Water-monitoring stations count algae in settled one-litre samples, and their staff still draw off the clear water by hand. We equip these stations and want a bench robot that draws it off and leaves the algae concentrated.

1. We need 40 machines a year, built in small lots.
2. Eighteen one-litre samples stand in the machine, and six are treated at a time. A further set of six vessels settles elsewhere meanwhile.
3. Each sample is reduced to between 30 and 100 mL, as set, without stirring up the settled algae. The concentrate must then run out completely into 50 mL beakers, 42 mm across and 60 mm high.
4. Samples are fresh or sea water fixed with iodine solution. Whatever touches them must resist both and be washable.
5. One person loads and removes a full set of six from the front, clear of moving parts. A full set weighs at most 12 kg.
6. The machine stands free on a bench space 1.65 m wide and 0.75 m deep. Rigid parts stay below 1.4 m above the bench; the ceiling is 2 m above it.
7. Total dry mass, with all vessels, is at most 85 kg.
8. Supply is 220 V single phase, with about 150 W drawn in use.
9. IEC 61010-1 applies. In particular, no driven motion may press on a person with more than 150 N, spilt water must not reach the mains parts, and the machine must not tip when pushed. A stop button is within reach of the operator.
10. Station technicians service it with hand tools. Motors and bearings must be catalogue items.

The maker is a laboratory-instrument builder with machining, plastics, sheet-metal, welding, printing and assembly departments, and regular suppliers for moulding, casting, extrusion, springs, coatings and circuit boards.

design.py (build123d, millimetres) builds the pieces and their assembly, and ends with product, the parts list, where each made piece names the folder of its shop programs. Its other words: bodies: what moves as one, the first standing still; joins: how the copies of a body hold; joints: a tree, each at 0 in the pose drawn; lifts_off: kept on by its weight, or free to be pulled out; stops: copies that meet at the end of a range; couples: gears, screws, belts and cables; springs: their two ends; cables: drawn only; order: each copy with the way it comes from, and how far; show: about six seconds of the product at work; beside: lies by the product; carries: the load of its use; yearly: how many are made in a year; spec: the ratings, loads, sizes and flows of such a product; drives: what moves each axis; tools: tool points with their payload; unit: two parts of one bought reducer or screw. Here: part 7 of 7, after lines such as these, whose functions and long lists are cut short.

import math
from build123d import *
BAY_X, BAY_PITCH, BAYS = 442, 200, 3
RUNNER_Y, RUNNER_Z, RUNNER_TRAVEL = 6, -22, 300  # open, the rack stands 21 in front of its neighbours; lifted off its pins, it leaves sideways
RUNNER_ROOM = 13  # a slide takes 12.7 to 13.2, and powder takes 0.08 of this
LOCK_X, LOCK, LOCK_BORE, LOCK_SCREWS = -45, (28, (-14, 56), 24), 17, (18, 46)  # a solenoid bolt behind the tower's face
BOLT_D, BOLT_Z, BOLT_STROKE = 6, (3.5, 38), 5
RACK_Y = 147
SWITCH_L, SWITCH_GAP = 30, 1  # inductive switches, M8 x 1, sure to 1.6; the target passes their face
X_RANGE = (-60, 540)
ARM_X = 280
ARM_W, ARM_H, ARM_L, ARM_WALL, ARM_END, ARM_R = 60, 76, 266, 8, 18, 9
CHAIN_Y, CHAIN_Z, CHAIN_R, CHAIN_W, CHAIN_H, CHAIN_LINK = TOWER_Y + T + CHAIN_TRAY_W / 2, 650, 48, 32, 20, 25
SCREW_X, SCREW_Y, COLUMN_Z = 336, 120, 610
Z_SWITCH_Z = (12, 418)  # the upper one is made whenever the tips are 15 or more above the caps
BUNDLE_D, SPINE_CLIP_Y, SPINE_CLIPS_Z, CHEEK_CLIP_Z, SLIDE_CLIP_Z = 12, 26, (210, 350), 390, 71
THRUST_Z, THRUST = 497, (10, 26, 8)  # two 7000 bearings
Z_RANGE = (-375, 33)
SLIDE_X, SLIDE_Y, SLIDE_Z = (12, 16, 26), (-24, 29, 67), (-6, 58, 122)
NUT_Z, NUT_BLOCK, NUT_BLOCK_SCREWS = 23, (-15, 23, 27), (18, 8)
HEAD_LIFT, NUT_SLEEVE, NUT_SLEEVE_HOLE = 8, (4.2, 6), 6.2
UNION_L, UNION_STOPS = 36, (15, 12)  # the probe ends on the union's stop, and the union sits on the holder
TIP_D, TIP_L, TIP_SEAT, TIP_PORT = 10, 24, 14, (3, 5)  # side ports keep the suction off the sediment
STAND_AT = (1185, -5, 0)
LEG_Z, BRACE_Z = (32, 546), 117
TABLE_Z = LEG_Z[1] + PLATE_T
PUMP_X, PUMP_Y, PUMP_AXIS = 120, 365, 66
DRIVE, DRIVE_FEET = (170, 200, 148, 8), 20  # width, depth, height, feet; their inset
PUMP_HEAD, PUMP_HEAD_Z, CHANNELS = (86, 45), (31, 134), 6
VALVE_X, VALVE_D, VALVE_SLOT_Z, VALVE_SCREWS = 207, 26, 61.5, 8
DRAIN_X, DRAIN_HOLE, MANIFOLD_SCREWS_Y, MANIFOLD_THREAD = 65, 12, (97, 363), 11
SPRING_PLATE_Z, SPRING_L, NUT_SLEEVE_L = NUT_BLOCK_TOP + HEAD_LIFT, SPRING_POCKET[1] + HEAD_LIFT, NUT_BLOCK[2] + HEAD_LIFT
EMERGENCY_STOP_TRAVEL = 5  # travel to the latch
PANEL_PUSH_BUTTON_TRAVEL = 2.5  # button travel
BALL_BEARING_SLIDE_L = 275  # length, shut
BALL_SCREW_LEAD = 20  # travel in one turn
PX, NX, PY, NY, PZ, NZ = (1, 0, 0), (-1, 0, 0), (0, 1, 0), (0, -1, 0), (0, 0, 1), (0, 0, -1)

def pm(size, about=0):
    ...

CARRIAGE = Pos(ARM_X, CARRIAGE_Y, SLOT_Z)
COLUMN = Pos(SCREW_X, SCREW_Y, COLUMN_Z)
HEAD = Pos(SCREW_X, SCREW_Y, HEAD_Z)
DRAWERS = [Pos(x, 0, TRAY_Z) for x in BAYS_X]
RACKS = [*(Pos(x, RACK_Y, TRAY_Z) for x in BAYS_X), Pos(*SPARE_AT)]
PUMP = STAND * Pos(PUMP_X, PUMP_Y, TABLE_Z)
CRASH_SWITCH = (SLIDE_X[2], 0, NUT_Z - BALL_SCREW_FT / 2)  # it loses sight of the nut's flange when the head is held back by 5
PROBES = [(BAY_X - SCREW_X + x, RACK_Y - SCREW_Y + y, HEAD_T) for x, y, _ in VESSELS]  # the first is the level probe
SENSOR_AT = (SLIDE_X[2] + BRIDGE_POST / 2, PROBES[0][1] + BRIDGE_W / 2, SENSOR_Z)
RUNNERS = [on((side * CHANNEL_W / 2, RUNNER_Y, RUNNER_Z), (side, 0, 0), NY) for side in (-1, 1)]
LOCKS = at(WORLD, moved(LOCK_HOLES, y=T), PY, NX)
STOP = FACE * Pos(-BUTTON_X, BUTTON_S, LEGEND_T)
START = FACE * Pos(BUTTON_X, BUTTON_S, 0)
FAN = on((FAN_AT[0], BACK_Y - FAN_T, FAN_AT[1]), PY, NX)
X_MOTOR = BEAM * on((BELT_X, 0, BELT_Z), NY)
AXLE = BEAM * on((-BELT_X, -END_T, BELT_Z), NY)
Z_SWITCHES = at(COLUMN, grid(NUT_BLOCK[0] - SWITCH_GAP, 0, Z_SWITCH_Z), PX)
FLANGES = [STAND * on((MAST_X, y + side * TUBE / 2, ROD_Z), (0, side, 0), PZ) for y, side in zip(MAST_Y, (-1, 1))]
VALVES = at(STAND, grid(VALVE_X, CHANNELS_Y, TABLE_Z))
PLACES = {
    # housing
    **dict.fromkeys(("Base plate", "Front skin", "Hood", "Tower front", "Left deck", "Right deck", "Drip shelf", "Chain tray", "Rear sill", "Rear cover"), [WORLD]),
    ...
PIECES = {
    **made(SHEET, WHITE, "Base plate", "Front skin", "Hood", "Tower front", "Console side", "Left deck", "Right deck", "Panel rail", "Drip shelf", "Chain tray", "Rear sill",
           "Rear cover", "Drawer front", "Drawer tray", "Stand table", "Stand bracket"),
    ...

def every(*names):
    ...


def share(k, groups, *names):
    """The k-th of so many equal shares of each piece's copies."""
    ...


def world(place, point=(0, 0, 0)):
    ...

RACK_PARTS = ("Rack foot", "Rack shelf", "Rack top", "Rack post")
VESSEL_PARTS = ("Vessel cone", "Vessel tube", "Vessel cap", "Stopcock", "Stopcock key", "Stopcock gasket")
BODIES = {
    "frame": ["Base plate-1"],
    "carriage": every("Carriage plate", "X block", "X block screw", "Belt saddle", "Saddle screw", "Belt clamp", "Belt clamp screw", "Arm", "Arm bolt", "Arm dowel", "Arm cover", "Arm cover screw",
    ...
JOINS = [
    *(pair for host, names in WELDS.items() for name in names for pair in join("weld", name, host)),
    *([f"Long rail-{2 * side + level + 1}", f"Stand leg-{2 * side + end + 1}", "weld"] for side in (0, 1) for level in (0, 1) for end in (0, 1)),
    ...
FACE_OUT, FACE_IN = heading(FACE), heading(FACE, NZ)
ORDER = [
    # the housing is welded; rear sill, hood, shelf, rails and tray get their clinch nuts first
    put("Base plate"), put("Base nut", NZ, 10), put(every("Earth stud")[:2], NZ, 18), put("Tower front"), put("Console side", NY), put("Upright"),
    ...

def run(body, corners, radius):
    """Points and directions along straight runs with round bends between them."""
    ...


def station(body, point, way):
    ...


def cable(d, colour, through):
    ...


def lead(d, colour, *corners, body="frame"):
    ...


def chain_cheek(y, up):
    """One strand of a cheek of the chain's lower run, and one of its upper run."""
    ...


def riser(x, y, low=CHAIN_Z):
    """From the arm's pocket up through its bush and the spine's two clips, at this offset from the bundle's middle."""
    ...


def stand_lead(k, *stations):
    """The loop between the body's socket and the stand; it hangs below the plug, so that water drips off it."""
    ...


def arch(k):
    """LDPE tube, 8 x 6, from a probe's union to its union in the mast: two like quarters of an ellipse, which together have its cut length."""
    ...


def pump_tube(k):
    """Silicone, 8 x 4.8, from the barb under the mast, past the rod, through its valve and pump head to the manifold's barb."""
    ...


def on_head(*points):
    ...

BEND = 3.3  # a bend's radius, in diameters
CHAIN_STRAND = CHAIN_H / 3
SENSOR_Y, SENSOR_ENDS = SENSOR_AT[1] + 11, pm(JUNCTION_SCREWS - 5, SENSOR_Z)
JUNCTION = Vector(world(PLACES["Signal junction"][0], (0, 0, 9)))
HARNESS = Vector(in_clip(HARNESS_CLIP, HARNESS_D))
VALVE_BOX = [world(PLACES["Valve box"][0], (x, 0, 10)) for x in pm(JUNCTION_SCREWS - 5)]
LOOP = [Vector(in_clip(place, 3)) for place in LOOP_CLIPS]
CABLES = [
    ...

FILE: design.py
    # the column's switches, and the head's level detector and crash switch
    lead(3, "black", world(Z_SWITCHES[0], (0, 0, -SWITCH_L - 2)), *((ARM_X - ARM_W / 4, y, z) for y, z in ((SCREW_Y, 619), (SCREW_Y + 20, 619), (SCREW_Y + 20, JUNCTION.Z - 5))),
         (JUNCTION.X, 190, JUNCTION.Z - 5), tuple(JUNCTION + (0, -15, -5)), body="carriage"),
    lead(3, "black", world(Z_SWITCHES[1], (0, 0, -SWITCH_L - 2)), (274, SCREW_Y, COLUMN_Z + Z_SWITCH_Z[1]), (274, 125, 1003), *riser(-3.9, -1.6, JUNCTION.Z)[::-1],
         (JUNCTION.X, 190, JUNCTION.Z), tuple(JUNCTION + (0, -15, 0)), body="carriage"),
    cable(3, "black", run("carriage", (JUNCTION + (0, -15, 5), (JUNCTION.X, 190, JUNCTION.Z + 5), *riser(-3.1, 2.4, JUNCTION.Z + 5), (298, 160, 1068), (298, LOOP[0].Y, 1068),
                                       LOOP[0] + (0, 0, 68), LOOP[0] - (0, 0, 15)), BEND * 3)
          + [station("carriage", (322, 200, 860), NZ), station("carriage", (340, 204, 838), PX)]
          + run("head", (LOOP[1] - (0, 0, 15), LOOP[1] + (0, 0, 24), LOOP[1] + (26, 0, 24), *on_head((SENSOR_AT[0], SENSOR_Y, SLIDE_CLIP_Z + 24), (SENSOR_AT[0], SENSOR_Y, SENSOR_ENDS[1]))), BEND * 3)),
    lead(3, "black", *on_head(*((x, y, CRASH_SWITCH[2]) for x, y in ((SLIDE_X[1] + SWITCH_L + 2, 0), (62, 0), (62, SENSOR_Y), (SENSOR_AT[0], SENSOR_Y))), (SENSOR_AT[0], SENSOR_Y, SENSOR_ENDS[0])), body="head"),
    lead(1.5, "red", *(world(PLACES["Probe clip"][0], p) for p in ((-9, 0, 2.5), (-19, 0, 2.5), (-19, SENSOR_AT[0] + 9 - PROBES[0][0], 2.5))), body="head"),
    *(strand for y in pm((CHAIN_W - CHAIN_STRAND) / 2 + 0.3, CHAIN_Y) for k in (-1, 0, 1) for strand in chain_cheek(y, k * CHAIN_STRAND)),
    # the stand
    stand_lead(0, (world(PUMP, (-DRIVE[0] / 2 - 1, 130, 24)), PX)),
    stand_lead(1, ((1190, 590, TABLE_Z + 7), (1, 0.2, 0)), (HARNESS + (-35, 70, 0), PX), (HARNESS + (0, 35, 0), NY), (HARNESS - (0, 35, 0), NY), (Vector(VALVE_BOX[1]) + (0, 20, 0), NY), (VALVE_BOX[1], NY)),
    *(lead(3, "black", VALVE_BOX[0], (HARNESS.X, y, VALVE_BOX[0][2]), (x + VALVE_D / 2, y, TABLE_Z + 6)) for x, y, _ in map(world, VALVES)),
    *(line(k) for line in (arch, pump_tube) for k in range(CHANNELS)),
    {"d": 14, "finish": "black rubber", "through": [station("frame", *s) for s in (  # the drain hose goes on to a waste can; it is drawn as far as the bench
        ((STAND_AT[0] + DRAIN_X, 372, LEG_Z[1] - 17), PY), ((1252, 450, 460), NZ), ((1310, 450, 372), (1, 0, -0.25)), ((1385, 450, 290), (0.3, 0, -1)), ((1407, 455, 120), NZ), ((1407, 560, 8), PY), ((1407, 620, 8), PY))]},
]


def drawer_joints(k):
    """A drawer opens by the travel of its slides' middle rails and its own on them; bolt and magnet hold it only when shut."""
    left, right, drawer, freed = f"left slide {k + 1}", f"right slide {k + 1}", f"drawer {k + 1}", {f"lock {k + 1}": BOLT_STROKE}
    held = {"after": freed, "holds_by": [f"Catch magnet-{k + 1}", f"Catch strike-{k + 1}"]}
    return [{"name": name, "type": "slide", "on": carrier, "moves": name, "at": world(DRAWERS[k] * RUNNERS[side], (-BALL_BEARING_SLIDE_L / 2, 0, RUNNER_ROOM / 2)), "axis": list(NY),
             "range": [0, RUNNER_TRAVEL / 2], **more}
            for name, carrier, side, more in ((left, "frame", 0, held), (drawer, left, 0, held), (right, "frame", 1, {"after": {**freed, left: RUNNER_TRAVEL / 2}}))]


def opened(travel):
    return dict.fromkeys(("left slide 1", "right slide 1", "drawer 1"), travel / 2)


product = {
    "name": "Algae concentrator: X-Z liquid handling robot with six probes",
    "yearly": 40,
    "pieces": PIECES,
    "bodies": BODIES,
    "joins": JOINS,
    "joints": [
        {"name": "x", "type": "slide", "on": "frame", "moves": "carriage", "at": world(CARRIAGE), "axis": list(PX), "range": list(X_RANGE)},
        {"name": "z", "type": "slide", "on": "carriage", "moves": "nut", "at": world(HEAD, (0, 0, NUT_Z)), "axis": list(PZ), "range": list(Z_RANGE)},
        {"name": "head lift", "type": "slide", "on": "nut", "moves": "head", "at": world(HEAD, (0, 0, NUT_Z)), "axis": list(PZ), "range": [0, HEAD_LIFT]},
        {"name": "chain bend", "type": "slide", "on": "frame", "moves": "chain bend", "at": world(PLACES["Chain bend"][0], (0, 0, -CHAIN_R)), "axis": list(PX), "range": [x / 2 for x in X_RANGE], "lifts_off": True},
        {"name": "x shaft", "type": "hinge", "on": "frame", "moves": "x shaft", "at": world(X_MOTOR), "axis": list(NY)},
        {"name": "idler", "type": "hinge", "on": "frame", "moves": "idler", "at": world(AXLE), "axis": list(NY)},
        {"name": "z shaft", "type": "hinge", "on": "carriage", "moves": "z shaft", "at": world(COLUMN, (0, 0, THRUST_Z)), "axis": list(PZ)},
        {"name": "pump", "type": "hinge", "on": "frame", "moves": "pump rotor", "at": world(PUMP, (0, 0, PUMP_AXIS)), "axis": list(NY)},
        *({"name": f"lock {k + 1}", "type": "slide", "on": "frame", "moves": f"lock {k + 1}", "at": world(place, (0, BOLT_Z[1] / 2, LOCK[2] / 2)), "axis": list(PZ), "range": [0, BOLT_STROKE]}
          for k, place in enumerate(LOCKS)),
        *(joint for k in range(BAYS) for joint in drawer_joints(k)),
        {"name": "guide rod", "type": "hinge", "on": "frame", "moves": "guide rod", "at": world(FLANGES[0]), "axis": list(PY)},
        {"name": "fan", "type": "hinge", "on": "frame", "moves": "fan rotor", "at": world(FAN), "axis": list(PY)},
        {"name": "stop", "type": "slide", "on": "frame", "moves": "stop head", "at": world(STOP), "axis": FACE_IN, "range": [0, EMERGENCY_STOP_TRAVEL]},
        {"name": "start", "type": "slide", "on": "frame", "moves": "start button", "at": world(START), "axis": FACE_IN, "range": [0, PANEL_PUSH_BUTTON_TRAVEL]},
    ],
    "stops": [
        {"joint": "x", "at": X_RANGE[0], "between": ["Carriage plate-1", "X buffer-1"]}, {"joint": "x", "at": X_RANGE[1], "between": ["Carriage plate-1", "X buffer-2"]},
        {"joint": "z", "at": Z_RANGE[0], "between": ["Ball nut-1", "Z buffer-1"]}, {"joint": "z", "at": Z_RANGE[1], "between": ["Spring plate-1", "Z buffer-2"]},
        {"joint": "head lift", "at": 0, "between": ["Nut block-1", "Ball nut-1"]}, {"joint": "head lift", "at": HEAD_LIFT, "between": ["Nut block-1", "Spring plate-1"]},
        *({"joint": f"drawer {k}", "at": 0, "between": [f"Catch strike-{k}", f"Catch magnet-{k}"]} for k in range(1, BAYS + 1)),
    ],
    "couples": [
        {"follows": "x shaft", "drive": "x", "between": ["Belt clamp-1", "X pulley-1"], "belt": "X belt-1"},
        {"follows": "idler", "drive": "x shaft", "between": ["Idler pulley-1", "X pulley-1"], "belt": "X belt-1"},
        {"follows": "z shaft", "drive": "z", "ratio": -360 / BALL_SCREW_LEAD, "between": ["Ball screw-1", "Ball nut-1"], "unit": True},
        {"follows": "chain bend", "drive": "x", "ratio": 0.5, "cable": True},  # the chain's upper run pushes and pulls its bend
    ],
    "springs": [{"copy": copy, "from": ["head", world(place)], "to": ["nut", world(place, (0, 0, SPRING_L))]} for copy, place in zip(every("Head spring"), PLACES["Head spring"])],
    "drives": [  # X: 0.25 N m lasting and 0.45 at peak, through 5:1 at 90%, on a pitch radius of 15.9; Z: 0.22 lasting and 0.4 at peak, on a lead of 20, at 90%
        {"joint": "x", "by": ["X motor case-1", "X motor output-1"], "rated": 70, "peak": 125, "speed": 100},
        {"joint": "z", "by": ["Z motor stator-1", "Z motor rotor-1"], "rated": 60, "peak": 110, "speed": 30, "brake": True},
        {"joint": "pump", "by": ["Pump drive-1", "Pump rotor-1"], "rated": 1.2, "peak": 2, "speed": 600},
    ],
    "tools": [{"on": "Head plate-1", "at": world(HEAD, (BAY_X - SCREW_X, RACK_Y - SCREW_Y, 0)), "payload_kg": 0.5}],
    "cables": CABLES,
    "order": ORDER,
    "beside": share(BAYS, len(RACKS), *RACK_PARTS, *VESSEL_PARTS),  # the spare rack
    "carries": [{"on": [f"Rack shelf-{k + 1}"], "newtons": 65} for k in range(BAYS)],  # six litres of water in each rack
    "show": [
        {"move": {"z": -356, "pump": 720}, "seconds": 1.6}, {"move": {"z": 0}, "seconds": 0.9},
        {"move": {"x": 2 * BAY_PITCH, "lock 1": BOLT_STROKE}, "seconds": 1.2},
        {"move": {"z": -356, "pump": 1440, **opened(RUNNER_TRAVEL)}, "seconds": 1.6}, {"move": {"z": 0, **opened(0)}, "seconds": 1.1},
        {"move": {"x": 0, "lock 1": 0}, "seconds": 1.2},
    ],
    "spec": {"grams": 70500, "volts": 220, "watts": 150,
             "flows": [{"of": "water", "in": world(PLACES["Probe tip"][0], (0, 0, TIP_L - TIP_SEAT - 1)), "out": world(PLACES["Probe union"][0], (0, 0, UNION_L - UNION_STOPS[1] - 1)), "bore": TIP_PORT[0]}]},  # up one probe
}
